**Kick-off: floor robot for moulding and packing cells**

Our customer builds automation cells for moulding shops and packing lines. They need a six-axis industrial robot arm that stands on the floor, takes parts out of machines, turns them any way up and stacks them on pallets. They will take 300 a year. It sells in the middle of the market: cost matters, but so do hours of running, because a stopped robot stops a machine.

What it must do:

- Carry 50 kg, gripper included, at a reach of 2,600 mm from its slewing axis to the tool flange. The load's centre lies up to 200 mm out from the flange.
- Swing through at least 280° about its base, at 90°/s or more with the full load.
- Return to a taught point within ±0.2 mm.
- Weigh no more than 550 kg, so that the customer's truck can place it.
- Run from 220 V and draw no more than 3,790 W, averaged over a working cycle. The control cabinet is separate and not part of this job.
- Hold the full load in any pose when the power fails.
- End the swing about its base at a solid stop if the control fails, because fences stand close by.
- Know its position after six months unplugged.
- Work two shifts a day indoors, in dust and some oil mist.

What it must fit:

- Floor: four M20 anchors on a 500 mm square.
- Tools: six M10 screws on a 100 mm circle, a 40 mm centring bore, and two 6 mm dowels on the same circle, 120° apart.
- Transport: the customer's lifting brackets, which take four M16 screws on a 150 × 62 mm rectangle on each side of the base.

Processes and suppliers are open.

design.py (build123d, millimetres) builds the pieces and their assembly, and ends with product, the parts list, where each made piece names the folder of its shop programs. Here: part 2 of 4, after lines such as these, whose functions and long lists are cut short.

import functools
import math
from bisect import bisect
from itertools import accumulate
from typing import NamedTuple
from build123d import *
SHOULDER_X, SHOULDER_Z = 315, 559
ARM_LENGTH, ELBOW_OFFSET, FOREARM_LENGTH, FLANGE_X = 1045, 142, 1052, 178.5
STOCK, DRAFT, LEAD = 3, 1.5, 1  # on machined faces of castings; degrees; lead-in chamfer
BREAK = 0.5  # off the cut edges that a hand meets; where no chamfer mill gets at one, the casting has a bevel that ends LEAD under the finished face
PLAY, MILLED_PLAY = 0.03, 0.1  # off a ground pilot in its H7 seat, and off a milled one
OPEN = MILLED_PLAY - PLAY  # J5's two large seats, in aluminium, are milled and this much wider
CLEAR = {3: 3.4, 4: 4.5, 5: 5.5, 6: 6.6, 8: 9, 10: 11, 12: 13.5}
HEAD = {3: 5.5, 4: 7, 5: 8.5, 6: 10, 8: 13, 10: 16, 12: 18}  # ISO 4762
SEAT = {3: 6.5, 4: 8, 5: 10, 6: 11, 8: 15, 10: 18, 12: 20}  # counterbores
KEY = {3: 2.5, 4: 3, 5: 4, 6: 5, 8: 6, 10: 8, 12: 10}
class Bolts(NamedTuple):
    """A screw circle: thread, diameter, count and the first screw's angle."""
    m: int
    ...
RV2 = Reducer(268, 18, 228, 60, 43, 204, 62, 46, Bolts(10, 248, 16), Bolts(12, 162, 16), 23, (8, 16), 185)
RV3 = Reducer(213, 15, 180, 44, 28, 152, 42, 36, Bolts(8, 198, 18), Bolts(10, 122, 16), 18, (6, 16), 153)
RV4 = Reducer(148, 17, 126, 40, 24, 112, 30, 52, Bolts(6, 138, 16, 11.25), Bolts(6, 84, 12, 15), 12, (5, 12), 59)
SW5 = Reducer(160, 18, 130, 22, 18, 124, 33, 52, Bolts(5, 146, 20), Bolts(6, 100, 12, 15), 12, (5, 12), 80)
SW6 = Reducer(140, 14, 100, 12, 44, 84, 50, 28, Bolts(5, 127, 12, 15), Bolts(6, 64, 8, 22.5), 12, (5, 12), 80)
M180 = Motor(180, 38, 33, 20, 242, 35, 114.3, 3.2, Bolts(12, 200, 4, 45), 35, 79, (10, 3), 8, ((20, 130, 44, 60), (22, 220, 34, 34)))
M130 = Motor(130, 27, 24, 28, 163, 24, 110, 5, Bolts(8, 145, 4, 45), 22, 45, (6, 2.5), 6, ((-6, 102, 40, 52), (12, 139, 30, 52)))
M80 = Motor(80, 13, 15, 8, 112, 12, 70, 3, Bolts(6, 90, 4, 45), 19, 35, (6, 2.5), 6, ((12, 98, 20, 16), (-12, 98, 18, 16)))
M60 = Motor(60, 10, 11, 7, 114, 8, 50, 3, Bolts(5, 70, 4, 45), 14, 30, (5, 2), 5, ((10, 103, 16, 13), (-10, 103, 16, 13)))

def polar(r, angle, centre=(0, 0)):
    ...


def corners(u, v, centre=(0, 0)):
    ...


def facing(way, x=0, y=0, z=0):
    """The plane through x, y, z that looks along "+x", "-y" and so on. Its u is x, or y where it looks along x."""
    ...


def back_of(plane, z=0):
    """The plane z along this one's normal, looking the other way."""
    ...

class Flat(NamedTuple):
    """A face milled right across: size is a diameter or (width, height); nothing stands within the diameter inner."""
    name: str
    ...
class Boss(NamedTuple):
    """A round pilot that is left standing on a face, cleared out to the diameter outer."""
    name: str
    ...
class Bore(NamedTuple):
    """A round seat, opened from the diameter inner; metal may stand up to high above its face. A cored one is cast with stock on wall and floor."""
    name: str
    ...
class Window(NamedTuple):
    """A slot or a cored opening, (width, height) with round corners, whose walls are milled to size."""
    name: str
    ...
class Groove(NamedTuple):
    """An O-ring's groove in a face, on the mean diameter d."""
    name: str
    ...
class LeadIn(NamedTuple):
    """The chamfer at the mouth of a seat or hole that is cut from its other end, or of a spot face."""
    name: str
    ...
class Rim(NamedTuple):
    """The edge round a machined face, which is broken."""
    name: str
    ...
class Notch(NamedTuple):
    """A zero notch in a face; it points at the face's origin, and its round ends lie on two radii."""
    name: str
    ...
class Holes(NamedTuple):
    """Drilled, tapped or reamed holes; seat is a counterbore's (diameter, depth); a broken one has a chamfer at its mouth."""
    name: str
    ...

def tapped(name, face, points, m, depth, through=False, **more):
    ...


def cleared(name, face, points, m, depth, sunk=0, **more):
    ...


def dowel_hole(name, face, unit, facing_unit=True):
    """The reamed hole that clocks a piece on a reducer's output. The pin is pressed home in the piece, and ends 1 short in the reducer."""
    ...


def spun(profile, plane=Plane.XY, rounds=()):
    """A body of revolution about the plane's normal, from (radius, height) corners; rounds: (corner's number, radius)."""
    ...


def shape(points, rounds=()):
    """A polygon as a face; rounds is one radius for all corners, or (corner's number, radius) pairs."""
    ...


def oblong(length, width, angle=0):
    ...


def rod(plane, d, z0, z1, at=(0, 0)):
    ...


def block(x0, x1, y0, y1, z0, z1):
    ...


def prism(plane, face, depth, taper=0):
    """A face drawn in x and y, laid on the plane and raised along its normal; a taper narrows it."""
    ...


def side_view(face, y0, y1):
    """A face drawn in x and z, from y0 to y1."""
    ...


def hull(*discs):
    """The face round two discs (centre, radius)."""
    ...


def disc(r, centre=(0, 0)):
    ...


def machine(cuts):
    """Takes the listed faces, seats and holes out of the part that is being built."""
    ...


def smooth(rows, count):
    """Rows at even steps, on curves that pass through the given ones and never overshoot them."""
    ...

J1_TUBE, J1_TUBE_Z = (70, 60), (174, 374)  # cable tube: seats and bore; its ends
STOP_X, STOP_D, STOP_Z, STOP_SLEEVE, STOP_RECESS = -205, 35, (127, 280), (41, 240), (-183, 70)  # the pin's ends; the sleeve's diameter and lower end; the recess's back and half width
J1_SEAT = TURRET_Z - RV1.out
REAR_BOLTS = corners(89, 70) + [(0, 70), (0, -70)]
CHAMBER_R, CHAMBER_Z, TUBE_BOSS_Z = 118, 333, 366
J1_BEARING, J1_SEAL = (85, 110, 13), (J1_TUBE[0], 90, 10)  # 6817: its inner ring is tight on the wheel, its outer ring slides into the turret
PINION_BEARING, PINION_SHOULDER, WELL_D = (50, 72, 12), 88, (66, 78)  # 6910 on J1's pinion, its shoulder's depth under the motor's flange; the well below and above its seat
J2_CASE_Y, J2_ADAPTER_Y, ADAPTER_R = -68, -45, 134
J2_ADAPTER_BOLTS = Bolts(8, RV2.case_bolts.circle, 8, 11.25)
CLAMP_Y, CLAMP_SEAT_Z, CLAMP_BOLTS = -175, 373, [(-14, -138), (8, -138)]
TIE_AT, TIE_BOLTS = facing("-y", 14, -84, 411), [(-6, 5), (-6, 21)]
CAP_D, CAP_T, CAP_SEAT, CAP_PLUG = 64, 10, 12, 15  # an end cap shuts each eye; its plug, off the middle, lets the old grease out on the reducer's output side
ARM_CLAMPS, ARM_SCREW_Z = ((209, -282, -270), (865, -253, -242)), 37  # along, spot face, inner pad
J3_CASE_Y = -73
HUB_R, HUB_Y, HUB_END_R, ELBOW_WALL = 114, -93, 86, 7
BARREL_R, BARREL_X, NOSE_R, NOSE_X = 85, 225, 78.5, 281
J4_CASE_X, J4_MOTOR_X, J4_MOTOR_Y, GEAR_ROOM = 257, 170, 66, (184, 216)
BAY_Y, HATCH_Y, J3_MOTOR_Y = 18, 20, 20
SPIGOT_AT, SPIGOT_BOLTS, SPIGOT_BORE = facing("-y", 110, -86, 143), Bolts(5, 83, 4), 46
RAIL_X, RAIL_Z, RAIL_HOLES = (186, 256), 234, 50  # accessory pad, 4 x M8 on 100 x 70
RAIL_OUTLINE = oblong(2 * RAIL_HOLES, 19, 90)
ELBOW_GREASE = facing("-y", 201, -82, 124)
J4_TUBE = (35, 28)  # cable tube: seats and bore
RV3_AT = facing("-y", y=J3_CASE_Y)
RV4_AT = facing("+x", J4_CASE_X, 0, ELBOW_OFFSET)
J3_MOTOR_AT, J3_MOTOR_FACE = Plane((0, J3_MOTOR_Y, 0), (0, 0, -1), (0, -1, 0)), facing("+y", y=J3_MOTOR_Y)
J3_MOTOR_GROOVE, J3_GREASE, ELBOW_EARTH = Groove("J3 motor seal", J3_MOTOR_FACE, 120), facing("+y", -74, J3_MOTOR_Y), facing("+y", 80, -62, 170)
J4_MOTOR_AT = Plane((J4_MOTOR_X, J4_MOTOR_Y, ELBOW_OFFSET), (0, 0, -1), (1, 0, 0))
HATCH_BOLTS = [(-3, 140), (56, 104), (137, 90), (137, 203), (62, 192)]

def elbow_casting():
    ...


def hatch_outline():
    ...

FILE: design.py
ELBOW_CUTS = [
    Bore("J3 case recess", RV3_AT.offset(J3_CASE_Y - HUB_Y), RV3.flange_d + 2, J3_CASE_Y - HUB_Y, RV3.body_d - 8, cored=True),
    Bore("J3 case pilot", RV3_AT, RV3.body_d, RV3.back + 2, 158, True, cored=True),
    Bore("J3 motor pilot", back_of(J3_MOTOR_FACE, -24), M130.pilot_d, 24 + STOCK + 1, M130.pilot_d - 8, True, lead=0),  # ground in line with the case's pilot, from the same side
    Notch("J3 zero", facing("-y", y=HUB_Y), 180, (RV3.flange_d / 2, HUB_R + 2)),
    tapped("J3 case screws", RV3_AT, RV3.case_bolts.points, 8, 17),
    Flat("spigot face", SPIGOT_AT, 102, inner=SPIGOT_BORE),
    Bore("spigot pilot", SPIGOT_AT, SPIGOT_BORE + 6, 4, SPIGOT_BORE),
    tapped("spigot screws", SPIGOT_AT, SPIGOT_BOLTS.points, 5, 10),
    tapped("J4 grease hole", ELBOW_GREASE, [(0, 0)], 8, 32, True, seat=(16, 0), high=4),
    Bore("J3 motor face", J3_MOTOR_FACE.offset(STOCK), 2 * HUB_END_R + 2, STOCK, M130.pilot_d - 2, lead=0),
    LeadIn("J3 motor pilot", J3_MOTOR_FACE, M130.pilot_d),
    J3_MOTOR_GROOVE,
    tapped("J3 motor screws", J3_MOTOR_FACE, M130.bolts.points, 8, 16),
    tapped("J3 grease inlet", J3_GREASE, [(0, 0)], 8, 29, True),
    Flat("hatch face", facing("+y", 67, HATCH_Y, 146), (160, 136), corner=8),
    Rim("hatch face", facing("+y", y=HATCH_Y), hatch_outline().mirror(Plane.XZ)),
    tapped("hatch screws", facing("+y", y=HATCH_Y), [(x, -z) for x, z in HATCH_BOLTS], 5, 10),
    Flat("nose", RV4_AT.offset(NOSE_X - J4_CASE_X), 2 * NOSE_R + 2, inner=130),
    Rim("nose", RV4_AT.offset(NOSE_X - J4_CASE_X), disc(NOSE_R)),
    Bore("J4 case recess", RV4_AT.offset(NOSE_X - J4_CASE_X), RV4.flange_d + 1, NOSE_X - J4_CASE_X, RV4.body_d - 8, cored=True),
    Bore("J4 case pilot", RV4_AT, RV4.body_d, RV4.back + 4, RV4.body_d - 8, True, cored=True),
    Bore("J4 tube seat", RV4_AT.offset(GEAR_ROOM[0] - J4_CASE_X), J4_TUBE[0], GEAR_ROOM[0] - J4_MOTOR_X - 2, fit=True),
    Bore("J4 tube passage", RV4_AT.offset(J4_MOTOR_X + 2 - J4_CASE_X), J4_TUBE[1], 6, lead=0),
    tapped("J4 case screws", RV4_AT, RV4.case_bolts.points, 6, 15),
    Notch("J4 zero", RV4_AT.offset(NOSE_X - J4_CASE_X), 45, (RV4.flange_d / 2, NOSE_R + 2)),
    Flat("J4 motor wall", facing("+y", J4_MOTOR_X - 11, HATCH_Y + 2, 163), (22, 146), high=90, corner=10),
    *[cut for x in RAIL_X for cut in (
        Flat("accessory rail", facing("+z", x, 0, RAIL_Z), (22, 122)),
        Rim("accessory rail", facing("+z", x, 0, RAIL_Z), RAIL_OUTLINE),
        tapped("accessory threads", facing("+z", x, 0, RAIL_Z), [(0, -RAIL_HOLES), (0, RAIL_HOLES)], 8, 16, broken=True))],
]
J4_MOTOR_PILOT = Bore("J4 motor pilot", back_of(J4_MOTOR_AT), M80.pilot_d, 5, 67, True, lead=0)
J4_MOTOR_HOLES = tapped("J4 motor screws", back_of(J4_MOTOR_AT), M80.bolts.points, 6, 7.5)  # they end 2.5 short of the grease; the flange lies on face sealant
ELBOW_EARTH_HOLE = tapped("earth screw", ELBOW_EARTH, [(0, 0)], 6, 12)


def make_elbow():
    with BuildPart() as part:
        add(elbow_casting())
        machine([*ELBOW_CUTS, J4_MOTOR_PILOT, J4_MOTOR_HOLES, ELBOW_EARTH_HOLE])
    return part.part


# ======== Forearm; its origin lies on the J4 axis, above J3
RING_X, ROOT_X, ROOT_R, ROOT_T, ROOT_PILOT = 283, 315, 78, 24, 104
ROOT_POINTS, ROOT_DOWEL, ROOT_PIN = [polar(65, a + b) for a in (45, 135, 225, 315) for b in (-15, 0, 15)], (65, 0), (6, 16)
BOX_X0, BOX_HALF, EAR_R, COVER_Y, BOX_FAR, EAR_Y, FORE_WALL = 788, 57, 75, -178, 44, -114, 7
BELT_FLOOR, PLATE_Y, BELT_CENTRES = -133, -138, 209.6  # 600 mm belt
COVER_X0, COVER_T = 796, 12
COVER_BOLTS = [(x, s * z) for x, z in ((806, 48), (930, 56), (FOREARM_LENGTH - 2, 65)) for s in (1, -1)] + [(FOREARM_LENGTH + 65, 0)]
J5_CASE_Y, J5_MOTOR_X = -88, FOREARM_LENGTH - BELT_CENTRES
PLATE_BOLTS, BELT_ROOM_X = corners(18, 46, (J5_MOTOR_X + 10, 0)), 800
# J5's motor goes through a milled window; the cored one runs on behind it, to clear the motor and its plate over the belt's whole adjustment
MOTOR_WINDOW, CORED_WINDOW_X = Window("motor window", facing("-y", 862, PLATE_Y), (120, M80.frame + 2), 6.5, 19), 795
# A hand hole in the far side leads to J5's plugs, and to the clip that grips the wrist's four cables on a lug under the top wall
HAND_HOLE, HAND_SIZE, HAND_RIM, HAND_BOLTS = facing("+y", 746, 55), (140, 60), 11, corners(66, 35.5) + [(0, 35.5), (0, -35.5)]
HAND_CORNER, HAND_RIM_CORNER = 28, 10  # the opening's ends are nearly half round, because the wall about it carries the forearm's torsion
FORE_LUG = facing("+y", 696, 14, 17)
FORE_BOSS = (468, 80)
# J6's cables rise inside the belt's loop through a guide, which carries the guard that they roll on
GUIDE_X, GUIDE_HALF, GUIDE_H, GUIDE_EYE, GUIDE_BOLTS = (902, 954), 15, 35, (913, 22), [(944, 9), (944, -9)]
EAR_BORE = 58
J5_ZERO = -25  # where the notches of ear and wrist lie
# sections along each flute: x, its floor's radius and half width; it stays wide as far as a driver needs to reach the root screws
FLUTE = [(ROOT_X + ROOT_T + 2, 56, 21), (520, 56.5, 19), (580, 58, 10), (660, 82, 6)]
FLUTE_ANGLES, ROOT_SEAT = (45, 135, 225, 315), (63, 6, 12)  # the screws' seats: the diameter and width of the disc cutter that faces them, and its travel each way
SW5_OUT = facing("-y", FOREARM_LENGTH, J5_CASE_Y - SW5.out)
# x, near y, far y, half height, radius at the near and at the far side
FORE_ROWS = [(330, -72, 72, 72, 68, 68), (400, -68, 68, 68, 64, 64), (480, -63, 63, 63, 59, 59), (560, -61, 60, 60, 54, 56), (620, -66, 57, 58, 42, 52),
             (680, -84, 53, 57, 26, 42), (732, -118, 48, 57, 14, 30), (768, -152, 45, 57, 8, 22), (BOX_X0, COVER_Y + 4, BOX_FAR, BOX_HALF, 6, 20)]
FORE_ROOM_ROWS = [(300, -45, 45, 45, 42, 42), (400, -47, 47, 47, 44, 44), (480, -48, 48, 48, 45, 45), (560, -50, 49, 49, 45, 46), (620, -57, 49, 50, 36, 45),
                  (680, -75, 46, 50, 21, 35), (735, -104, 41, 50, 12, 24), (775, -117, 38, 50, 8, 15), (BOX_X0 + 10, BELT_FLOOR + 12, BOX_FAR - FORE_WALL, 50, 6, 13)]
RIB_NOSE, RIB_HALF, RIB_H = 594, 28, 2.5  # the near rib stands proud and ends in a round nose
WEB_ROWS = [(570, -56, 28), (620, -68.5, 33), (680, -87.5, 35), (732, -122, 35), (768, -156, 35), (784, -164, 35)]  # the flat web from there up to the box: x, y, half height
BOX_END, EAR_ROOM = [(848, BOX_FAR + 4), (884, -14), (920, -54), (956, -71), (984, -71)], 93
CHEEK_BLEND, EAR_BLEND = 16, 5  # the box's two cheeks, and the round wall between them, run into the ear by these radii


def fore_section(x, near, far, half, r_near, r_far):
    lean = half * math.tan(math.radians(DRAFT))
    face = shape([(far, 0), (far - lean, half), (near + lean, half), (near, 0), (near + lean, -half), (far - lean, -half)], [(1, r_far), (2, r_near), (4, r_near), (5, r_far)])
    return facing("+x", x) * face.outer_wire()


def box_outline(inset, x0=BOX_X0, corner=0):
    """The wrist box seen along J5."""
    spread = math.degrees(math.atan2(EAR_R - BOX_HALF, FOREARM_LENGTH - BOX_X0))
    arc = [polar(EAR_R - inset, a, (FOREARM_LENGTH, 0)) for a in (90 + spread, 0, -90 - spread)]
    half = arc[0][1] - (arc[0][0] - x0) * math.tan(math.radians(spread))
    with BuildSketch() as outline:
        with BuildLine():
            ThreePointArc(*arc)
            Polyline(arc[0], (x0, half), (x0, -half), arc[2])
        make_face()
        if corner:
            fillet(outline.vertices().group_by(Axis.X)[0], corner)
    return outline.face()


def box_end(inset):
    """All that lies beyond the box's slanting end wall, where the wrist swings."""
    line = [(x - 0.7 * inset, y - 0.9 * inset) for x, y in BOX_END]
    beyond = prism(facing("+z", z=-90), shape([*line, (line[-1][0], EAR_Y), (1140, EAR_Y), (1140, line[0][1])], [(1, 120), (2, 60), (3, 60), (5, CHEEK_BLEND)]), 180)
    return beyond.fuse(spun([(0, EAR_Y), (EAR_ROOM, EAR_Y), (EAR_ROOM, 0), (0, 0)], facing("+y", FOREARM_LENGTH), [(1, EAR_BLEND)]))


def hand_outline(rim):
    return shape(corners(HAND_SIZE[0] / 2 + rim, HAND_SIZE[1] / 2 + rim), HAND_RIM_CORNER if rim else HAND_CORNER)


@functools.cache
def forearm_room():
    with BuildPart() as box:
        add(side_view(box_outline(FORE_WALL, BOX_X0 + 10), BELT_FLOOR + 12, BOX_FAR - FORE_WALL))
        fillet(box.faces().sort_by(Axis.Y)[-1].edges().filter_by(lambda e: e.center().X > BOX_X0 + 11), 12)
        add([box_end(FORE_WALL - 2), block(FOREARM_LENGTH - EAR_ROOM - 9, 1140, -140, 60, -90, 90)], mode=Mode.SUBTRACT)
    with BuildPart() as belt:
        add(side_view(box_outline(FORE_WALL, BELT_ROOM_X, 8), COVER_Y - 10, BELT_FLOOR - STOCK))
        for x, z in COVER_BOLTS:
            out = (x + 8, z) if not z else (x, z * 1.15)
            add(side_view(hull(((x, z), 7), (out, 8)), COVER_Y - 11, BELT_FLOOR), mode=Mode.SUBTRACT)
        add(block(J5_MOTOR_X - 20, J5_MOTOR_X + 40, PLATE_Y - STOCK, BELT_FLOOR, -70, 70), mode=Mode.SUBTRACT)  # the motor plate's ledges
    with BuildPart() as room:
        add([Solid.make_loft([fore_section(*row) for row in smooth(FORE_ROOM_ROWS, 14)]), box.part, belt.part])
        x0, x1, half = CORED_WINDOW_X, MOTOR_WINDOW.face.origin.X + MOTOR_WINDOW.size[0] / 2 - STOCK, MOTOR_WINDOW.size[1] / 2 - STOCK
        add(side_view(shape([(x0, -half), (x1, -half), (x1, half), (x0, half)], 4), PLATE_Y - 10, BELT_FLOOR + 16))
        add(rod(SW5_OUT, EAR_BORE, -12, 20))
        add(prism(HAND_HOLE.offset(STOCK + 2), hand_outline(0), -34))
        add(prism(back_of(FORE_LUG), Pos(0, 20) * oblong(40, 16, 90), 14), mode=Mode.SUBTRACT)
    return room.solid()


@functools.cache
def forearm_casting():
    root = facing("+x", ROOT_X)
    with BuildPart() as box:
        add(side_view(box_outline(0), COVER_Y - STOCK, BOX_FAR))
        fillet(box.faces().sort_by(Axis.Y)[-1].edges().filter_by(lambda e: e.center().X > BOX_X0 + 1), FORE_ROWS[-1][5])
        add(box_end(0), mode=Mode.SUBTRACT)
    with BuildPart() as casting:
        tube = Solid.make_loft([fore_section(*row) for row in smooth(FORE_ROWS, 16)])
        rib = shape([(ROOT_X + 20, -RIB_HALF), (RIB_NOSE - 2, -RIB_HALF), (RIB_NOSE, 0), (RIB_NOSE - 2, RIB_HALF), (ROOT_X + 20, RIB_HALF)], [(1, 18), (3, 18)])
        add([tube, Pos(0, -RIB_H) * tube & side_view(rib, -90, -30)])
        add(Solid.make_loft([fore_section(x, y, -20, half, 3, 3) for x, y, half in smooth(WEB_ROWS, 10)]))
        add(spun([(0, -3.5 - STOCK), (ROOT_PILOT / 2 + STOCK, -3.5 - STOCK), (ROOT_PILOT / 2 + STOCK, -STOCK), (ROOT_R, -STOCK), (ROOT_R, ROOT_T + 3), (66, ROOT_T + 24), (0, ROOT_T + 24)], root, [(4, 8)]))
        seat_bevel = spun([(ROOT_R - 3 - LEAD, ROOT_T + 3), (ROOT_R + 1, ROOT_T - 1 - LEAD), (ROOT_R + 1, ROOT_T + 3)], root)
        for angle in FLUTE_ANGLES:
            flute = [facing("+x", x) * (Rot(0, 0, angle) * shape([(r, -w), (r + 40, -w - 44), (r + 40, w + 44), (r, w)], [(0, 9), (3, 9)])).outer_wire() for x, r, w in FLUTE]
            add(Solid.make_loft(flute, ruled=True), mode=Mode.SUBTRACT)
            add(seat_bevel & Solid.extrude(Face(flute[0]), (-6, 0, 0)), mode=Mode.SUBTRACT)
        add(box.part)
        add(spun([(0, 55), (11, 55), (9, FORE_BOSS[1]), (0, FORE_BOSS[1])], facing("+z", FORE_BOSS[0]), [(2, 2)]))
        add(prism(back_of(HAND_HOLE, STOCK), hand_outline(HAND_RIM), 26, -DRAFT))
        add(forearm_room(), mode=Mode.SUBTRACT)
    return casting.solid()


ROOT_FACE = facing("-x", ROOT_X)
FOREARM_CUTS = [
    Flat("pilot's end", ROOT_FACE.offset(3.5), ROOT_PILOT + 8, inner=86),
    Boss("root pilot", ROOT_FACE, ROOT_PILOT - MILLED_PLAY, 3.5, 2 * ROOT_R + 2),
    Rim("root face", ROOT_FACE, disc(ROOT_R)),
    cleared("root screws", ROOT_FACE, ROOT_POINTS, 6, ROOT_T + 2.5),
    Holes("root dowel", ROOT_FACE, [ROOT_DOWEL], ROOT_PIN[0], ROOT_PIN[1] / 2 + 1, "ream", broken=True),
    Flat("cover face", facing("-y", 958, COVER_Y), (344, 2 * EAR_R + 4)),
    Rim("cover face", facing("-y", y=COVER_Y), box_outline(0)),
    Bore("J5 screw seat", facing("-y", FOREARM_LENGTH, BELT_FLOOR - STOCK), 114, STOCK, EAR_BORE, lead=0),
    cleared("J5 output screws", facing("-y", FOREARM_LENGTH, BELT_FLOOR), SW5.out_bolts.points, 6, EAR_Y - BELT_FLOOR),
    Flat("guide seat", facing("-y", GUIDE_X[1] - 18, BELT_FLOOR), (40, 2 * GUIDE_HALF + 4), corner=6),
    Flat("motor plate seat", facing("-y", J5_MOTOR_X + 10, PLATE_Y), (72, 104), high=6, corner=6),  # 3 mm of travel each way
    MOTOR_WINDOW,
    Flat("hand hole's rim", HAND_HOLE, (HAND_SIZE[0] + 2 * HAND_RIM + 2, HAND_SIZE[1] + 2 * HAND_RIM + 2)),
    Rim("hand hole's rim", HAND_HOLE, hand_outline(HAND_RIM)),
    tapped("cover screws", facing("-y", y=COVER_Y), COVER_BOLTS, 5, 12),
    Bore("J5 output seat", facing("+y", FOREARM_LENGTH, EAR_Y), SW5.out_d + OPEN, EAR_Y - SW5_OUT.origin.Y, EAR_BORE, True),
    dowel_hole("J5", back_of(SW5_OUT), SW5),
    Notch("J5 zero", facing("+y", FOREARM_LENGTH, EAR_Y), -J5_ZERO, (EAR_R - 7, EAR_R + 2)),
]
FOREARM_THREADS = [tapped("motor plate screws", facing("-y", y=PLATE_Y), PLATE_BOLTS, 5, 12), tapped("guard screws", facing("-y", y=BELT_FLOOR), GUIDE_BOLTS, 5, 13, True),
                   tapped("hand hole screws", HAND_HOLE, HAND_BOLTS, 4, 10), tapped("clip screw", FORE_LUG, [(0, 0)], 5, 14, True),
                   tapped("cable tie thread", facing("+z", FORE_BOSS[0], 0, FORE_BOSS[1]), [(0, 0)], 6, 12, broken=True)]


def make_forearm():
    with BuildPart() as part:
        add(forearm_casting())
        machine(FOREARM_CUTS + FOREARM_THREADS)
        d, width, travel = ROOT_SEAT
        add([prism(facing("+x", ROOT_X + ROOT_T), Rot(0, 0, angle) * Pos(FLUTE[0][1] + d / 2) * oblong(2 * travel, d, 90), width) for angle in FLUTE_ANGLES], mode=Mode.SUBTRACT)
    return part.part


# ======== Wrist body; its origin is the wrist centre
WRIST_R, WRIST_FRONT, WRIST_REAR, WRIST_PANEL = 70, 100, -20, 56
WRIST_LUG = (82, 88, 7, -111)  # it reaches over J5's ring: inner and outer radius, half width, end
J6_MOTOR_X, J6_WALL_X, J6_SEAL = 30, 44, (35, 52, 7)
# J5's cable tube: outside and bore; its flange's diameter and thickness; its seat and its end
J5_TUBE, J5_TUBE_FLANGE, J5_TUBE_Y, J5_TUBE_BOLTS, WRIST_WAY_Y = (36, 30), (64, 3), (-57.5, -170), Bolts(4, 52, 3), -50
SW5_AT = facing("-y", y=J5_CASE_Y)
SW6_AT = facing("+x", WRIST_FRONT)
J5_TUBE_AT = facing("-y", y=J5_TUBE_Y[0])
J6_MOTOR_AT = Plane((J6_MOTOR_X, 0, 0), (0, 1, 0), (1, 0, 0))  # its sockets look along +z, clear of the J5 side


@functools.cache
def wrist_rooms():
    pilot_r, neck = SW6.body_d / 2 - STOCK, M60.pilot_d / 2 - STOCK
    rear = spun([(0, -90), (50, -90), (50, WRIST_REAR - 10), (44, WRIST_REAR + 1), (44, J6_MOTOR_X - STOCK), (neck, J6_MOTOR_X - STOCK), (neck, J6_WALL_X), (pilot_r, J6_WALL_X), (pilot_r, WRIST_FRONT + 10), (0, WRIST_FRONT + 10)], facing("+x"), [(7, 8)])
    way = prism(facing("+x", -90), shape([(WRIST_WAY_Y, -17), (-20, -19), (-20, 19), (WRIST_WAY_Y, 17)], [(0, 6), (3, 6)]), 108)
    return rear.fuse(way), rod(SW5_AT, SW5.body_d - 2 * STOCK, -SW5.back - 1 + STOCK, 10)


@functools.cache
def wrist_casting():
    r0, r1, half, end = WRIST_LUG
    with BuildSketch(Plane.XY) as profile:
        with BuildLine():
            Polyline((32, WRIST_R), (WRIST_FRONT + STOCK, WRIST_R), (WRIST_FRONT + STOCK, 0), (WRIST_REAR, 0), (WRIST_REAR, 50))
            TangentArc((32, WRIST_R), (WRIST_REAR, 50), tangent=(-1, 0))
        make_face()
    with BuildPart() as casting:
        revolve(profile.sketch, Axis.X)
        add(spun([(0, STOCK), (SW5.flange_d / 2, STOCK), (SW5.flange_d / 2, -13), (68, -36), (55, -96), (30, -122), (0, -122)], SW5_AT, [(2, 8), (3, 60), (4, 50)]))
        panel = prism(facing("+z", z=WRIST_PANEL), shape([(-60, -22), (8, -24), (68, -40), (68, 38), (-60, 38)], [(1, 40), (2, 12), (3, 12)]), 20, -20)
        add([panel, panel.mirror(Plane.XY)], mode=Mode.SUBTRACT)
        for z in (-7, 7):
            add(prism(facing("+z", z=z - 3), shape([(60, -60), (96, -60), (96, -69), (78, -84), (60, -84)]), 6))
        lug = shape([(64, -62), (r1, J5_CASE_Y + 6), (r1, end), (r0, end), (r0, J5_CASE_Y - STOCK), (64, J5_CASE_Y - STOCK)], [(1, 6)])
        add(Rot(0, -J5_ZERO, 0) * prism(facing("+z", z=-half), lug, 2 * half))
        add(list(wrist_rooms()), mode=Mode.SUBTRACT)
    return casting.solid()


WRIST_CUTS = [
    Flat("J5 case face", SW5_AT, SW5.flange_d + 2, inner=120),
    Bore("J5 case pilot", SW5_AT, SW5.body_d + OPEN, SW5.back + 1, 0, True, cored=True),
    Bore("J5 tube seat", SW5_AT.offset(-SW5.back - 1), J5_TUBE_FLANGE[0], J5_TUBE_Y[0] - J5_CASE_Y - SW5.back - 1, fit=True),
    Bore("J5 tube passage", J5_TUBE_AT, J5_TUBE[1], WRIST_WAY_Y - J5_TUBE_Y[0] + 2, lead=0),
    tapped("J5 tube screws", J5_TUBE_AT, J5_TUBE_BOLTS.points, 4, 8.5),
    tapped("J5 case screws", SW5_AT, SW5.case_bolts.points, 5, 14),
    Notch("J5 zero", facing("-y", y=WRIST_LUG[3]), J5_ZERO, (WRIST_LUG[0] - 2, WRIST_LUG[1] + 2)),
    Flat("J6 case face", SW6_AT, 2 * WRIST_R + 2, inner=SW6.body_d - 8),
    Bore("J6 case pilot", SW6_AT, SW6.body_d, SW6.back + 1, SW6.body_d - 8, True),
    Bore("J6 seal seat", facing("+x", J6_WALL_X), J6_SEAL[1], J6_SEAL[2], M60.pilot_d - 8, True),
    Bore("J6 motor pilot", facing("+x", J6_WALL_X - J6_SEAL[2]), M60.pilot_d, J6_WALL_X - J6_SEAL[2] - J6_MOTOR_X + STOCK + 1, M60.pilot_d - 8, True, lead=0),  # in line with the case's pilot, from the same side
    tapped("J6 case screws", SW6_AT, SW6.case_bolts.points, 5, 13),
    Notch("J6 zero", SW6_AT, 0, (WRIST_R - 3, WRIST_R + 2)),
    Bore("J6 motor face", back_of(J6_MOTOR_AT, -STOCK), 85, STOCK, M60.pilot_d - 2, lead=0),
    LeadIn("J6 motor pilot", back_of(J6_MOTOR_AT), M60.pilot_d, 0.5),
    tapped("J6 motor screws", back_of(J6_MOTOR_AT), M60.bolts.points, 5, 8.5),
]


def make_wrist_body():
    with BuildPart() as part:
        add(wrist_casting())
        machine(WRIST_CUTS)
    return part.part


# ======== Turned pieces. Each has an outside and an inside of (diameter, z) corners, with z rising; a third number rounds the corner.
def turned(outside, inside):
    outline = (*outside, *inside[::-1])
    return spun([(d / 2, z) for d, z, *_ in outline], rounds=[(k, corner[2]) for k, corner in enumerate(outline) if corner[2:]])


# J2's motor adapter: a casting whose seats for reducer and motor are turned true to one another
J2_MOTOR_Y, ADAPTER_T, ADAPTER_SUNK, J2_SEAL = 78, 48, 6, (55, 80, 10)
J2_MOTOR_AT = facing("-y", SHOULDER_X, J2_MOTOR_Y, SHOULDER_Z)
J2_ADAPTER_H, ADAPTER_SEAT = J2_MOTOR_Y - J2_ADAPTER_Y, J2_CASE_Y + RV2.back + 1 - J2_ADAPTER_Y
ADAPTER_SQUARE = (M180.frame / 2 + 1.5, 24, 1)  # under the motor: half width and corner radius at its root, draft
J2_GREASE = facing("-x", 1 - M180.frame / 2, 0, 68)  # the inlet, behind
J2_ADAPTER_PROFILE = ([(2 * ADAPTER_R - 2, 0), (2 * ADAPTER_R, 1), (2 * ADAPTER_R, J2_ADAPTER_H)],
                      [(RV2.body_d + 2, 0), (RV2.body_d, 1), (RV2.body_d, ADAPTER_SEAT), (62, ADAPTER_SEAT), (62, J2_ADAPTER_H - 17), (J2_SEAL[1], J2_ADAPTER_H - 17), (J2_SEAL[1], J2_ADAPTER_H - 6), (J2_SEAL[1] + 2, J2_ADAPTER_H - 5),
                       (M180.pilot_d, J2_ADAPTER_H - 5), (M180.pilot_d, J2_ADAPTER_H - 1), (M180.pilot_d + 2, J2_ADAPTER_H)])


def j2_adapter_room():
    return spun([(0, -4), (RV2.body_d / 2 - STOCK, -4), (RV2.body_d / 2 - STOCK - 1, ADAPTER_SEAT - STOCK), (80, ADAPTER_SEAT - STOCK), (76, J2_ADAPTER_H - 24), (0, J2_ADAPTER_H - 24)], rounds=[(4, 12)])


def adapter_square(z):
    """The outline of the square at a height."""
    half, corner, draft = ADAPTER_SQUARE
    inset = (z - ADAPTER_T + 1) * math.tan(math.radians(draft))
    return shape(corners(half - inset, half - inset), corner - inset)


@functools.cache
def j2_adapter_casting():
    with BuildPart() as casting:
        add(spun([(0, -STOCK), (ADAPTER_R + STOCK + 0.5, -STOCK), (ADAPTER_R + STOCK - 0.5, ADAPTER_T), (0, ADAPTER_T)], rounds=[(2, 7)]))
        add(prism(facing("+z", z=ADAPTER_T - 1), adapter_square(ADAPTER_T - 1), J2_ADAPTER_H + STOCK - ADAPTER_T + 1, ADAPTER_SQUARE[2]))
        add(j2_adapter_room(), mode=Mode.SUBTRACT)
    return casting.solid()


J2_ADAPTER_CUTS = [
    Rim("motor face", facing("+z", z=J2_ADAPTER_H), adapter_square(J2_ADAPTER_H)),
    tapped("motor screws", facing("+z", z=J2_ADAPTER_H), M180.bolts.points, 12, 24),
    cleared("adapter screws", facing("-z"), [(u, -v) for u, v in J2_ADAPTER_BOLTS.points], 8, ADAPTER_T - ADAPTER_SUNK + 1),
    Holes("counterbores", facing("+z", z=ADAPTER_T), J2_ADAPTER_BOLTS.points, SEAT[8], ADAPTER_SUNK, "flat", broken=True),
    tapped("grease inlet", J2_GREASE, [(0, 0)], 10, 15, True, seat=(20, 0), high=STOCK),
]


def make_j2_adapter():
    with BuildPart() as part:
        add(j2_adapter_casting())
        add(turned(*J2_ADAPTER_PROFILE), mode=Mode.INTERSECT)
        machine(J2_ADAPTER_CUTS)
    return part.part


def tube_profile(d, bore, length, seat, track, grip, taper):
    """A cable tube with a ground press seat at its foot. Its head is a lip seal's hard, ground track, tapered to DIN 3760, with a mouth that is rounded for the cables."""
    raw, tight = d + 2, d + grip
    return ([(d - 1, 0), (tight, 1.5), (tight, seat + 1), (raw, seat + 2), (raw, length - track - 1), (d, length - track), (d, length - 5), (d - taper, length)],
            [(bore + 1.2, 0), (bore, 0.6), (bore, length, 0.3 * (d - taper - bore)), (d - taper - 0.2, length)])


J4_TUBE_X = (J4_MOTOR_X + 2, ROOT_X + 1)
TUBES = {"J1": tube_profile(*J1_TUBE, J1_TUBE_Z[1] - J1_TUBE_Z[0], J1_SEAT - J1_TUBE_Z[0], 30, 0.09, 4),
         "J4": tube_profile(*J4_TUBE, J4_TUBE_X[1] - J4_TUBE_X[0], GEAR_ROOM[0] - J4_TUBE_X[0], 20, 0.05, 3)}


def make_cable_tube(joint):
    with BuildPart() as part:
        add(turned(*TUBES[joint]))
    return part.part


J5_TUBE_L = J5_TUBE_Y[0] - J5_TUBE_Y[1]

J5_TUBE_PROFILE = ([(J5_TUBE_FLANGE[0] - 1, 0), (J5_TUBE_FLANGE[0] - 0.05, 0.5), (J5_TUBE_FLANGE[0] - 0.05, J5_TUBE_FLANGE[1]), (J5_TUBE[0], J5_TUBE_FLANGE[1]), (J5_TUBE[0], J5_TUBE_L - 0.5), (J5_TUBE[0] - 1, J5_TUBE_L)],
                   [(J5_TUBE[1], 0), (J5_TUBE[1], J5_TUBE_L, 2), (J5_TUBE[0] - 1.2, J5_TUBE_L)])
J5_TUBE_CUTS = [cleared("tube screws", facing("-z"), J5_TUBE_BOLTS.points, 4, J5_TUBE_FLANGE[1])]


def make_j5_cable_tube():
    with BuildPart() as part:
        add(turned(*J5_TUBE_PROFILE))
        machine(J5_TUBE_CUTS)
    return part.part


# The end cap in the arm's eyes; z = 0 lies on the seat's shoulder
CAP_PROFILE = ([(CAP_D - 1, 0), (CAP_D + 0.08, 1.5), (CAP_D + 0.08, CAP_T - 0.5), (CAP_D - 1, CAP_T)], [(0, 0), (0, CAP_T)])
CAP_OUTLET = tapped("grease outlet", facing("-z", CAP_PLUG), [(0, 0)], 8, CAP_T, True)


def make_end_cap():
    with BuildPart() as part:
        add(turned(*CAP_PROFILE))
        machine([CAP_OUTLET])
    return part.part


# J1's stop pin; z = 0 lies on the socket's floor
STOP_L = STOP_Z[1] - STOP_Z[0]
STOP_PROFILE = ([(STOP_D - 2, 0), (STOP_D - 0.2, 1), (STOP_D - 0.2, STOP_L - 1), (STOP_D - 2, STOP_L)], [(0, 0), (0, STOP_L)])
STOP_THREAD = tapped("stop screw", facing("-z"), [(0, 0)], 8, 16)


def make_stop_pin():
    with BuildPart() as part:
        add(turned(*STOP_PROFILE))
        machine([STOP_THREAD])
    return part.part


# The four servo gears are of 42CrMo4 that is bought hardened and tempered, 30 HRC. No quench follows: their seats are ground, and the teeth are finish-hobbed last, on those seats.
class Gear(NamedTuple):
    module: float
    teeth: int
    z0: float
    z1: float
    backlash: float  # off each tooth's thickness

    @property
    def tip_d(self):
        return self.module * (self.teeth + 2)


def tooth_gaps(gear):
    """What the hob takes out of the blank: involute gaps of 20 degrees, with a tooth on +x."""
    pitch_r, angle = gear.module * gear.teeth / 2, math.radians(20)
    base, root, tip = pitch_r * math.cos(angle), pitch_r - 1.25 * gear.module, gear.tip_d / 2 + 0.3
    involute = lambda r: math.tan(math.acos(min(base / r, 1))) - math.acos(min(base / r, 1))
    half = lambda r: math.degrees(math.pi / 2 / gear.teeth - gear.backlash / 2 / pitch_r + involute(pitch_r) - involute(r))
    low, edges = max(base, root), []
    radii = [low + (tip - low) * t for t in (0, 0.15, 0.4, 0.7, 1)]
    for k in range(gear.teeth):
        at, step = 360 * k / gear.teeth, 360 / gear.teeth
        up, down = ([Vector(*polar(r, at + side * half(r))) for r in radii] for side in (-1, 1))
        feet = [Vector(*polar(root, a)) for a in (at - half(low), at + half(low), at + step - half(low))]
        edges += [Edge.make_spline(up), Edge.make_line(up[-1], down[-1]), Edge.make_spline(down), Edge.make_line(*feet[1:])]
        edges += [Edge.make_line(feet[0], up[0]), Edge.make_line(down[0], feet[1])] if low > root else []
    return prism(facing("+z", z=gear.z0), Face(Wire.make_circle(tip + 2), [Wire(edges)]), gear.z1 - gear.z0)


def keyway(motor, z0, z1):
    """ISO 773 keyway in a hub, on +x."""
    return block(0, motor.keyway_r, -motor.key[0] / 2, motor.key[0] / 2, z0, z1)


# J1 gears, 25 : 110; the wheel's z is the height above the floor, the pinion's runs down from the motor's flange
J1_WHEEL, J1_PINION = Gear(2, 110, 301, 325, 0.04), Gear(2, 25, 109, 137, 0.04)
J1_INPUT_D, J1_INPUT_Z, J1_WHEEL_BOLTS = 140, 304, Bolts(6, 120, 6, 30)
J1_WHEEL_PROFILE = ([(J1_WHEEL.tip_d, J1_WHEEL.z0), (J1_WHEEL.tip_d, J1_WHEEL.z1), (92, J1_WHEEL.z1), (92, CHAMBER_Z), (J1_BEARING[0] + 0.01, CHAMBER_Z), (J1_BEARING[0] + 0.01, CHAMBER_Z + 11.5), (J1_BEARING[0] - 2, CHAMBER_Z + 12.5)],
                    [(J1_INPUT_D + 1, J1_WHEEL.z0), (J1_INPUT_D, J1_WHEEL.z0 + 0.5), (J1_INPUT_D, J1_INPUT_Z), (76, J1_INPUT_Z), (76, CHAMBER_Z + 12.5)])
J1_WHEEL_CUTS = [cleared("wheel screws", facing("-z", z=J1_INPUT_Z), J1_WHEEL_BOLTS.points, 6, J1_WHEEL.z1 - J1_INPUT_Z)]
J1_SLEEVE, J1_KEYWAY_END, J1_RELIEF = 34, M180.shaft - 5, 43  # where the pinion's sleeve begins on the shaft; the keyway runs out in a relief groove
PINION_JOURNAL, PINION_NECK = (PINION_BEARING[0] + 0.01, PINION_SHOULDER - PINION_BEARING[2]), (42, PINION_SHOULDER + 3)  # diameter and start of the bearing's k5 seat, and of the hob's run-out
J1_PINION_PROFILE = ([(48, J1_SLEEVE), (49, J1_SLEEVE + 0.5), (49, PINION_JOURNAL[1] - 2), PINION_JOURNAL, (PINION_JOURNAL[0], PINION_SHOULDER), (55, PINION_SHOULDER), (55, PINION_NECK[1]),
                      PINION_NECK, (PINION_NECK[0], J1_PINION.z0), (J1_PINION.tip_d, J1_PINION.z0), (J1_PINION.tip_d, J1_PINION.z1)],
                     [(M180.shaft_d + 2, J1_SLEEVE), (M180.shaft_d, J1_SLEEVE + 1), (M180.shaft_d, J1_KEYWAY_END), (J1_RELIEF, J1_KEYWAY_END), (J1_RELIEF, M180.shaft), (CLEAR[8], M180.shaft), (CLEAR[8], J1_PINION.z1 - 8), (SEAT[8], J1_PINION.z1 - 8), (SEAT[8], J1_PINION.z1)])


def make_j1_wheel():
    with BuildPart() as part:
        add(turned(*J1_WHEEL_PROFILE))
        add(tooth_gaps(J1_WHEEL), mode=Mode.SUBTRACT)
        machine(J1_WHEEL_CUTS)
    return part.part


def make_j1_pinion():
    with BuildPart() as part:
        add(turned(*J1_PINION_PROFILE))
        add([tooth_gaps(J1_PINION), keyway(M180, J1_SLEEVE, J1_KEYWAY_END)], mode=Mode.SUBTRACT)
    return part.part


# J4 gears, 28 : 60; z runs forward from the motor's flange
J4_WHEEL, J4_PINION = Gear(1.5, 60, 20, 37, 0.03), Gear(1.5, 28, 19, 37, 0.03)
HOLLOW_D, HOLLOW_BORE, HOLLOW_BOLTS, J4_INPUT_Z = 52, 40, Bolts(3, 46, 6, 30), 34  # input shaft of the hollow reducers
J4_WHEEL_PROFILE = ([(J4_WHEEL.tip_d, J4_WHEEL.z0), (J4_WHEEL.tip_d, J4_WHEEL.z1)],
                    [(HOLLOW_BORE, J4_WHEEL.z0), (HOLLOW_BORE, J4_INPUT_Z), (HOLLOW_D, J4_INPUT_Z), (HOLLOW_D, J4_WHEEL.z1 - 0.5), (HOLLOW_D + 1, J4_WHEEL.z1)])
J4_WHEEL_CUTS = [cleared("wheel screws", facing("-z", z=J4_WHEEL.z0), HOLLOW_BOLTS.points, 3, J4_INPUT_Z - J4_WHEEL.z0)]
J4_PINION_PROFILE = ([(35, 4), (36, 4.5), (36, J4_PINION.z0), (J4_PINION.tip_d, J4_PINION.z0), (J4_PINION.tip_d, J4_PINION.z1)],
                     [(M80.shaft_d + 1, 4), (M80.shaft_d, 4.5), (M80.shaft_d, J4_PINION.z1)])
J4_PINION_CUTS = [tapped("set screw", facing("+x", 18, 0, 12), [(0, 0)], 5, 7, True)]


def make_j4_wheel():
    with BuildPart() as part:
        add(turned(*J4_WHEEL_PROFILE))
        add(tooth_gaps(J4_WHEEL), mode=Mode.SUBTRACT)
        machine(J4_WHEEL_CUTS)
    return part.part


def make_j4_pinion():
    with BuildPart() as part:
        add(turned(*J4_PINION_PROFILE))
        add([tooth_gaps(J4_PINION), keyway(M80, 4, J4_PINION.z1)], mode=Mode.SUBTRACT)
        machine(J4_PINION_CUTS)
    return part.part


# J5 pulleys, HTD 5M, 28 : 44, for a belt 15 wide; z runs outward from the motor's flange
PULLEY_TEETH, TEETH_Z, BELT_Z, BELT_T, J5_INPUT_Z = (28, 44), (8, 25), (9, 24), 1.7, 9
GROOVE_D, GROOVE_DEPTH, GROOVE_FLARE, TIP_R = 3.3, 2.15, 6, 0.45  # the 5M groove: a round root, flanks that open by so many degrees, and rounded tips
PULLEY_D = [round(5 * teeth / math.pi - 1.14, 2) for teeth in PULLEY_TEETH]
GROOVES = [[polar(d / 2 - GROOVE_DEPTH + GROOVE_D / 2, 360 * (k + 0.5) / teeth) for k in range(teeth)] for d, teeth in zip(PULLEY_D, PULLEY_TEETH)]
MOTOR_PULLEY_PROFILE = ([(30, 4), (30, TEETH_Z[0]), (PULLEY_D[0], TEETH_Z[0]), (PULLEY_D[0], TEETH_Z[1]), (PULLEY_D[0] + 6, TEETH_Z[1]), (PULLEY_D[0] + 6, 27), (34, 27), (34, M80.shaft)],
                        [(M80.shaft_d + 1, 4), (M80.shaft_d, 4.5), (M80.shaft_d, M80.shaft)])
MOTOR_PULLEY_CUTS = [tapped("set screw", facing("-x", -17, 0, 31), [(0, 0)], 4, 8, True)]
WRIST_PULLEY_PROFILE = ([(PULLEY_D[1] + 6, 4), (PULLEY_D[1] + 6, TEETH_Z[0]), (PULLEY_D[1], TEETH_Z[0]), (PULLEY_D[1], TEETH_Z[1] + 1)],
                        [(HOLLOW_D + 1, 4), (HOLLOW_D, 4.5), (HOLLOW_D, J5_INPUT_Z), (HOLLOW_BORE, J5_INPUT_Z), (HOLLOW_BORE, 19), (54, 19), (54, TEETH_Z[1] + 1)])
WRIST_PULLEY_CUTS = [cleared("pulley screws", facing("+z", z=19), HOLLOW_BOLTS.points, 3, 19 - J5_INPUT_Z)]


def pulley_outline(k):
    """The toothed rim of the motor's pulley (0) or the wrist's (1), with a tooth on +x."""
    tip, step, root_r = PULLEY_D[k] / 2, 360 / PULLEY_TEETH[k], GROOVE_D / 2
    centre, flank = Vector(tip - GROOVE_DEPTH + root_r, 0), Vector(*polar(1, GROOVE_FLARE))
    square = Vector(*polar(1, GROOVE_FLARE + 90))
    foot, beside = centre + square * root_r, centre + square * (root_r + TIP_R)
    rise = math.sqrt(beside.dot(flank) ** 2 + (tip - TIP_R) ** 2 - beside.length ** 2) - beside.dot(flank)
    corner = beside + flank * rise
    half = [centre - Vector(root_r, 0), foot, foot + flank * rise, corner + (corner.normalized() - square).normalized() * TIP_R, corner.normalized() * tip]
    side = lambda sign, groove: [Vector(p.X, sign * p.Y).rotate(Axis.Z, step * (groove + 0.5)) for p in half]
    with BuildSketch() as rim:
        with BuildLine():
            for groove in range(PULLEY_TEETH[k]):
                before, after = side(-1, groove), side(1, groove)
                ThreePointArc(before[1], after[0], after[1])
                for points in (before, after):
                    Line(*points[1:3])
                    ThreePointArc(*points[2:])
                ThreePointArc(after[4], polar(tip, step * (groove + 1)), side(-1, groove + 1)[4])
        make_face()
    return rim.face()


def belt_grooves(k, z0, z1):
    return prism(facing("+z", z=z0), perforated(disc(PULLEY_D[k] / 2 + 4), pulley_outline(k)), z1 - z0)


def make_motor_pulley():
    with BuildPart() as part:
        add(turned(*MOTOR_PULLEY_PROFILE))
        add([keyway(M80, 4, M80.shaft), belt_grooves(0, *TEETH_Z)], mode=Mode.SUBTRACT)
        machine(MOTOR_PULLEY_CUTS)
    return part.part


def make_wrist_pulley():
    with BuildPart() as part:
        add(turned(*WRIST_PULLEY_PROFILE))
        add(belt_grooves(1, TEETH_Z[0], TEETH_Z[1] + 1), mode=Mode.SUBTRACT)
        machine(WRIST_PULLEY_CUTS)
    return part.part


# The black ring between J4's output and the forearm
RING_T, RING_SEAT, J4_SEAL, J4_SEAL_Z = ROOT_X - RING_X, J4_CASE_X + RV4.out - RING_X, (J4_TUBE[0], 47, 7), 23
RING_PROFILE = ([(2 * ROOT_R - 2, 0), (2 * ROOT_R, 1), (2 * ROOT_R, RING_T - 1), (2 * ROOT_R - 2, RING_T)],
                [(RV4.out_d + 2, 0), (RV4.out_d, 1), (RV4.out_d, RING_SEAT), (56, RING_SEAT), (56, 14), (J4_SEAL[1] + 2, 14), (J4_SEAL[1], 15), (J4_SEAL[1], J4_SEAL_Z), (40, J4_SEAL_Z), (40, RING_T - 4), (ROOT_PILOT, RING_T - 4), (ROOT_PILOT, RING_T - 1), (ROOT_PILOT + 2, RING_T)])
RING_GROOVE, RING_OUTLET = Groove("output seal", facing("-z", z=RING_SEAT), 66), facing("+x", ROOT_R - 1, 0, 12)  # J4's old grease leaves on the far side
RING_CUTS = [RING_GROOVE, cleared("output screws", facing("+z", z=RING_T - 4), RV4.out_bolts.points, 6, RING_T - 4 - RING_SEAT, 9), tapped("forearm screws", facing("+z", z=RING_T), ROOT_POINTS, 6, 16),
             Holes("forearm dowel", facing("+z", z=RING_T), [ROOT_DOWEL], ROOT_PIN[0], ROOT_PIN[1] / 2, "ream", broken=True), dowel_hole("J4", facing("-z", z=RING_SEAT), RV4), Notch("J4 zero", facing("-z"), -45, (ROOT_R - 6, ROOT_R + 2)),
             tapped("grease outlet", RING_OUTLET, [(0, 0)], 8, 13, seat=(14, 0), high=1), Holes("grease passage", RING_OUTLET, [(0, 0)], 5, ROOT_R - 24, through=True, high=1)]


def make_j4_ring():
    with BuildPart() as part:
        add(turned(*RING_PROFILE))
        machine(RING_CUTS)
    return part.part


CUP_D, CUP_X, FLANGE_D, FLANGE_PILOT, FLANGE_BOLTS = 150, (105, 175), 125, 40, Bolts(10, 100, 6, 30)
J6_OUT_X = WRIST_FRONT + SW6.out
FLANGE_PROFILE = ([(CUP_D - 1, CUP_X[0]), (CUP_D, CUP_X[0] + 0.5), (CUP_D, CUP_X[1], 5), (FLANGE_D, CUP_X[1]), (FLANGE_D, FLANGE_X - 1), (FLANGE_D - 2, FLANGE_X)],
                  [(SW6.flange_d + 2 + 2 * BREAK, CUP_X[0]), (SW6.flange_d + 2, CUP_X[0] + BREAK), (SW6.flange_d + 2, J6_OUT_X - 4), (SW6.out_d + 2, J6_OUT_X - 4), (SW6.out_d, J6_OUT_X - 3), (SW6.out_d, J6_OUT_X),
                   (22, J6_OUT_X), (22, FLANGE_X - 8 - BREAK), (22 + 2 * BREAK, FLANGE_X - 8), (FLANGE_PILOT, FLANGE_X - 8), (FLANGE_PILOT, FLANGE_X - 1), (FLANGE_PILOT + 2, FLANGE_X)])
FLANGE_FACE, FLANGE_CAP, FLANGE_DOWELS = facing("+z", z=FLANGE_X), (22, 7), (0, 120)  # the dowels let a tool go on one way only
FLANGE_GROOVE = Groove("output seal", facing("-z", z=J6_OUT_X), 43)
FLANGE_CUTS = [FLANGE_GROOVE, tapped("tool screws", FLANGE_FACE, FLANGE_BOLTS.points, 10, 20, broken=True), Holes("dowel holes", FLANGE_FACE, [polar(FLANGE_BOLTS.circle / 2, a) for a in FLANGE_DOWELS], 6, 10, "ream", broken=True),
               cleared("output screws", FLANGE_FACE, SW6.out_bolts.points, 6, FLANGE_X - J6_OUT_X, 8.5, broken=True), dowel_hole("J6", facing("-z", z=J6_OUT_X), SW6), Notch("J6 zero", facing("-z", z=CUP_X[0]), 0, (SW6.flange_d / 2, CUP_D / 2 + 2))]


def make_tool_flange():
    with BuildPart() as part:
        add(turned(*FLANGE_PROFILE))
        machine(FLANGE_CUTS)
    return part.part


# The spigot through which the harness enters the elbow
SPIGOT_T = 6
SPIGOT_PROFILE = ([(SPIGOT_BORE + 5, -3), (SPIGOT_BORE + 5.9, -2.5), (SPIGOT_BORE + 5.9, 0), (96, 0), (96, SPIGOT_T - 1), (94, SPIGOT_T), (70, SPIGOT_T), (68, 13), (64, 15), (54, 15), (54, 54), (52, 55)],
                  [(SPIGOT_BORE, -3), (SPIGOT_BORE, 54), (SPIGOT_BORE + 2, 55)])
SPIGOT_CUTS = [cleared("spigot screws", facing("-z"), SPIGOT_BOLTS.points, 5, SPIGOT_T)]


def make_spigot():
    with BuildPart() as part:
        add(turned(*SPIGOT_PROFILE))
        machine(SPIGOT_CUTS)
    return part.part


# ======== Milled pieces
COVER_POCKET, COVER_EDGE = 9, 4  # the cover is closed on silicone sealant
COVER_CUTS = [cleared("cover screws", facing("+z", z=COVER_T), COVER_BOLTS, 5, COVER_T)]


def cover_outlines():
    """The side cover's rim, and the hollow that gives the cables room."""
    return box_outline(1, COVER_X0, 9), box_outline(17, COVER_X0 + 17, 12)


def make_side_cover():
    rim, hollow = cover_outlines()
    with BuildPart() as part:
        extrude(rim, COVER_T, (0, 0, 1))
        fillet(part.faces().sort_by(Axis.Z)[-1].edges(), COVER_EDGE)
        extrude(hollow, COVER_POCKET, (0, 0, 1), mode=Mode.SUBTRACT)
        machine(COVER_CUTS)
    return part.part


# Cable clamp inside the upper arm: its eye passes the largest plug, and a slit rubber bush then grips the harness
CLAMP_T, CLAMP_H, CLAMP_EYE = 20, 54, (27, 44)
CLAMP_OUTLINE = shape([(-47, 0), (47, 0), (47, 22), (20, CLAMP_H), (-20, CLAMP_H), (-47, 22)], [(2, 8), (3, 8), (4, 8), (5, 8)])
CLAMP_CUTS = [Bore("eye", facing("+z", 0, CLAMP_EYE[0], CLAMP_T), CLAMP_EYE[1], CLAMP_T + 1),
              tapped("clamp screws", facing("-y", z=CLAMP_T / 2), [(-ARM_SCREW_Z, 0), (ARM_SCREW_Z, 0)], 8, 21)]


def make_cable_clamp():
    with BuildPart() as part:
        extrude(CLAMP_OUTLINE, CLAMP_T, (0, 0, 1))
        machine(CLAMP_CUTS)
    return part.part


# The guide of J6's cables, in the forearm's x and z; its channel is open to the rear, so that the cables are laid into it
GUIDE_OUTLINE = shape(corners((GUIDE_X[1] - GUIDE_X[0]) / 2, GUIDE_HALF, (sum(GUIDE_X) / 2, 0)), 3)
GUIDE_CUTS = [Window("channel", facing("+z", GUIDE_EYE[0] - 15, 0, GUIDE_H), (30 + GUIDE_EYE[1], GUIDE_EYE[1]), 10.5, GUIDE_H + 0.5, 0), cleared("guard screws", facing("+z", z=GUIDE_H), GUIDE_BOLTS, 5, GUIDE_H)]


def make_cable_guide():
    with BuildPart() as part:
        extrude(GUIDE_OUTLINE, GUIDE_H, (0, 0, 1))
        machine(GUIDE_CUTS)
    return part.part


# ======== Laser-cut pieces: a flat, and the threads that are drilled into it
def perforated(outline, *holes):
    return Face(outline.outer_wire(), [h.outer_wire() for h in holes])


def plate(flat, thickness, cuts=()):
    with BuildPart() as part:
        extrude(flat, thickness, (0, 0, 1))
        machine(cuts)
    return part.part


class Socket(NamedTuple):
    """A heavy-duty connector's bulkhead housing: its place on the plate, the length of its cut-out, and its screws' distance."""
    u: float
    cut: float
    pitch: float

    @property
    def bolts(self):
        return corners(16, self.pitch / 2)


# Connector plate at the base's rear
REAR_T, SOCKET_W, SOCKETS = 5, 35, (Socket(58, 112, 130), Socket(0, 86, 103))  # sizes 24 B for power, 16 B for the encoders
BOARD_SIZE, BOARD_BOLTS, BOARD_GAP, BOARD_PLUG, EARTH_AT = (50, 80, 1.6), corners(21, 36), 10, (-19, 24), (29, 50)
LID_U, LID_T, LID_BOLTS = -51, 2, [(0, -48), (0, 48)]  # the battery board comes out on a lid of its own
REAR_FLAT = perforated(shape(corners(97, 78), 8), *(disc(CLEAR[5] / 2, at) for at in REAR_BOLTS), *(shape(corners(SOCKET_W / 2, socket.cut / 2, (socket.u, 0)), 2) for socket in SOCKETS),
                       shape(corners(BOARD_SIZE[0] / 2 + 1, BOARD_SIZE[1] / 2 + 1, (LID_U, 0)), 2))
REAR_CUTS = [tapped("socket screws", facing("+z", z=REAR_T), [(socket.u + u, v) for socket in SOCKETS for u, v in socket.bolts], 4, REAR_T, True), tapped("earth stud", facing("+z", z=REAR_T), [EARTH_AT], 6, REAR_T, True),
             tapped("lid screws", facing("+z", LID_U, 0, REAR_T), LID_BOLTS, 4, REAR_T, True)]
LID_FLAT = perforated(shape(corners(29, 55), 4), *(disc(CLEAR[4] / 2, at) for at in LID_BOLTS), *(disc(CLEAR[3] / 2, at) for at in BOARD_BOLTS))


def make_connector_plate():
    return plate(REAR_FLAT, REAR_T, REAR_CUTS)


def make_battery_lid():
    return plate(LID_FLAT, LID_T)


# Hatch on the elbow's far side; the plugged cables are laid into its slit grommet through a slot
HATCH_T, GROMMET_AT, GROMMET = 2, (26, 143), (20, 26, 31)
HATCH_SLOT = disc(GROMMET[1] / 2, GROMMET_AT) + Pos(*polar(20, 120, GROMMET_AT)) * oblong(40, 10, 120)
HATCH_FLAT = perforated((hatch_outline() - HATCH_SLOT).face(), *(disc(CLEAR[5] / 2, at) for at in HATCH_BOLTS))


def make_elbow_hatch():
    return plate(HATCH_FLAT, HATCH_T)


# The cover of the forearm's hand hole; it is closed on silicone sealant
HAND_T = 2
HAND_FLAT = perforated(hand_outline(HAND_RIM), *(disc(CLEAR[4] / 2, at) for at in HAND_BOLTS))


def make_hand_hole_cover():
    return plate(HAND_FLAT, HAND_T)


# The J5 motor's plate slides in its slots to tension the belt
PLATE_T = 5
PLATE_FLAT = perforated(shape([(-39, -39), (-22, -39), (-22, -51), (42, -51), (42, 51), (-22, 51), (-22, 39), (-39, 39)], 5), disc(M80.pilot_d / 2 + 0.1), *(Pos(x - J5_MOTOR_X, z) * oblong(6, CLEAR[5]) for x, z in PLATE_BOLTS))
PLATE_CUTS = [tapped("motor screws", facing("+z", z=PLATE_T), M80.bolts.points, 6, PLATE_T, True)]


def make_motor_plate():
    return plate(PLATE_FLAT, PLATE_T, PLATE_CUTS)


# The small plate beside the harness
TIE_T = 4
TIE_FLAT = perforated(shape(corners(18, 30, (0, 29)), 3), *(disc(CLEAR[6] / 2, at) for at in TIE_BOLTS), *(Pos(u, 46) * oblong(8, 4, 90) for u in (-8, 8)))


def make_tie_plate():
    return plate(TIE_FLAT, TIE_T)


# A steel ring spreads the load of J5's output screws over the aluminium ear
PRESSURE_T = 3
PRESSURE_FLAT = perforated(disc(56.5), disc(40), *(disc(CLEAR[6] / 2, at) for at in SW5.out_bolts.points))


def make_pressure_ring():
    return plate(PRESSURE_FLAT, PRESSURE_T)


# The guard between J5's belt and the loop of J6's cables. That loop passes its slit, so guard and belt lift off with J6 plugged in
GUARD_T, GUARD_NOTCH, GUARD_SLIT = 3, 34, 7


def guard_flat():
    with BuildSketch() as flat:
        add(box_outline(20, GUIDE_X[0] - 2, 6))
        with Locations((GUIDE_EYE[0] - GUARD_NOTCH / 2, 0)):
            SlotCenterToCenter(GUARD_NOTCH, GUARD_NOTCH, mode=Mode.SUBTRACT)
        with Locations((FOREARM_LENGTH, 0)):
            Circle(J5_TUBE[0] / 2 + 1, mode=Mode.SUBTRACT)
            Rectangle(FOREARM_LENGTH - GUIDE_EYE[0], GUARD_SLIT, align=(Align.MAX, Align.CENTER), mode=Mode.SUBTRACT)
        fillet([v for v in flat.vertices() if abs(v.Y) < GUARD_NOTCH and v.X < FOREARM_LENGTH and abs(v.X - GUIDE_EYE[0]) > 1], 3)
        with Locations(*GUIDE_BOLTS):
            Circle(CLEAR[5] / 2, mode=Mode.SUBTRACT)
    return flat.face()


def make_belt_guard():
    return plate(guard_flat(), GUARD_T)


# The bracket under the conduit holder: a web with a foot and a shelf, in the turret's coordinates
BRACKET_T, BRACKET_X, BRACKET_TOP, FOOT_END = 4, (-55, 19), 420, -128
HOLDER_X, HOLDER_Z, HOLDER_SIZE, HOLDER_EYE = -61, 410, (60, 35), (39, 42)
HOLDER_BOLTS = [(HOLDER_X + u, CLAMP_Y + 22) for u in (-18, 18)]
ACCESS_D = 11  # the holder's front screw and its driver pass the foot


def make_conduit_bracket():
    t, (x0, x1), shelf = BRACKET_T, BRACKET_X, HOLDER_X + HOLDER_SIZE[0] / 2
    with BuildSketch() as channel:
        add(shape([(CLAMP_Y, CLAMP_SEAT_Z), (-100, CLAMP_SEAT_Z), (-100, HOLDER_Z), (CLAMP_Y, HOLDER_Z)], [(0, 2 * t), (3, 2 * t)]))
        add(shape([(CLAMP_Y + t, CLAMP_SEAT_Z + t), (-90, CLAMP_SEAT_Z + t), (-90, HOLDER_Z - t), (CLAMP_Y + t, HOLDER_Z - t)], [(0, t), (3, t)]), mode=Mode.SUBTRACT)
    with BuildPart() as part:
        add(prism(facing("+x", x0), channel.face(), x1 - x0))
        add([block(x0, x1, FOOT_END, 0, 0, 500), block(shelf, x1, -200, 0, HOLDER_Z - 3 * t, 500), block(x0, x1, CLAMP_Y + 3 * t, 0, HOLDER_Z - 2 * t, 500)], mode=Mode.SUBTRACT)
        add(block(shelf + t, x1, CLAMP_Y, CLAMP_Y + t, HOLDER_Z - 3 * t, BRACKET_TOP))
        add(block(shelf - HOLDER_SIZE[0], shelf, CLAMP_Y + 3 * t, CLAMP_Y + HOLDER_SIZE[1], HOLDER_Z - t, HOLDER_Z))
        add([rod(facing("+z", z=z), CLEAR[6], -1, t + 1, at) for z, holes in ((CLAMP_SEAT_Z, CLAMP_BOLTS), (HOLDER_Z - t, HOLDER_BOLTS)) for at in holes], mode=Mode.SUBTRACT)
        add(rod(facing("+z", z=CLAMP_SEAT_Z), ACCESS_D, -1, t + 1, HOLDER_BOLTS[1]), mode=Mode.SUBTRACT)
    return part.part


BOARD_CELL, CELL_PEGS = (7, -28), (11.9, 43.7)  # the C holder's plus pin, and its two pegs from there


def make_battery_board():
    pegs = [disc(1.9, (BOARD_CELL[0], BOARD_CELL[1] + v)) for v in CELL_PEGS]
    return plate(perforated(shape(corners(BOARD_SIZE[0] / 2, BOARD_SIZE[1] / 2), 2), *(disc(1.6, at) for at in BOARD_BOLTS), *pegs), BOARD_SIZE[2])


# ======== Bought parts
def hexagon(across, z0, z1):
    return prism(facing("+z", z=z0), shape([polar(across / math.sqrt(3), 60 * k) for k in range(6)]), z1 - z0)


def ring(bore, outside, z0, z1):
    return turned([(outside, z0), (outside, z1)], [(bore, z0), (bore, z1)])


def standard(name, solid):
    solid.label = name
    return solid


@functools.cache
def cap_screw(m, length):
    r, head, tip = m / 2, HEAD[m] / 2, min(0.12 * m, 0.6)
    return standard(f"ISO4762 M{m}x{length}", spun([(0, -length), (r - tip, -length), (r, tip - length), (r, 0), (head, 0), (head, 0.9 * m), (head - 0.1 * m, m), (0, m)]) - hexagon(KEY[m], 0.45 * m, m))
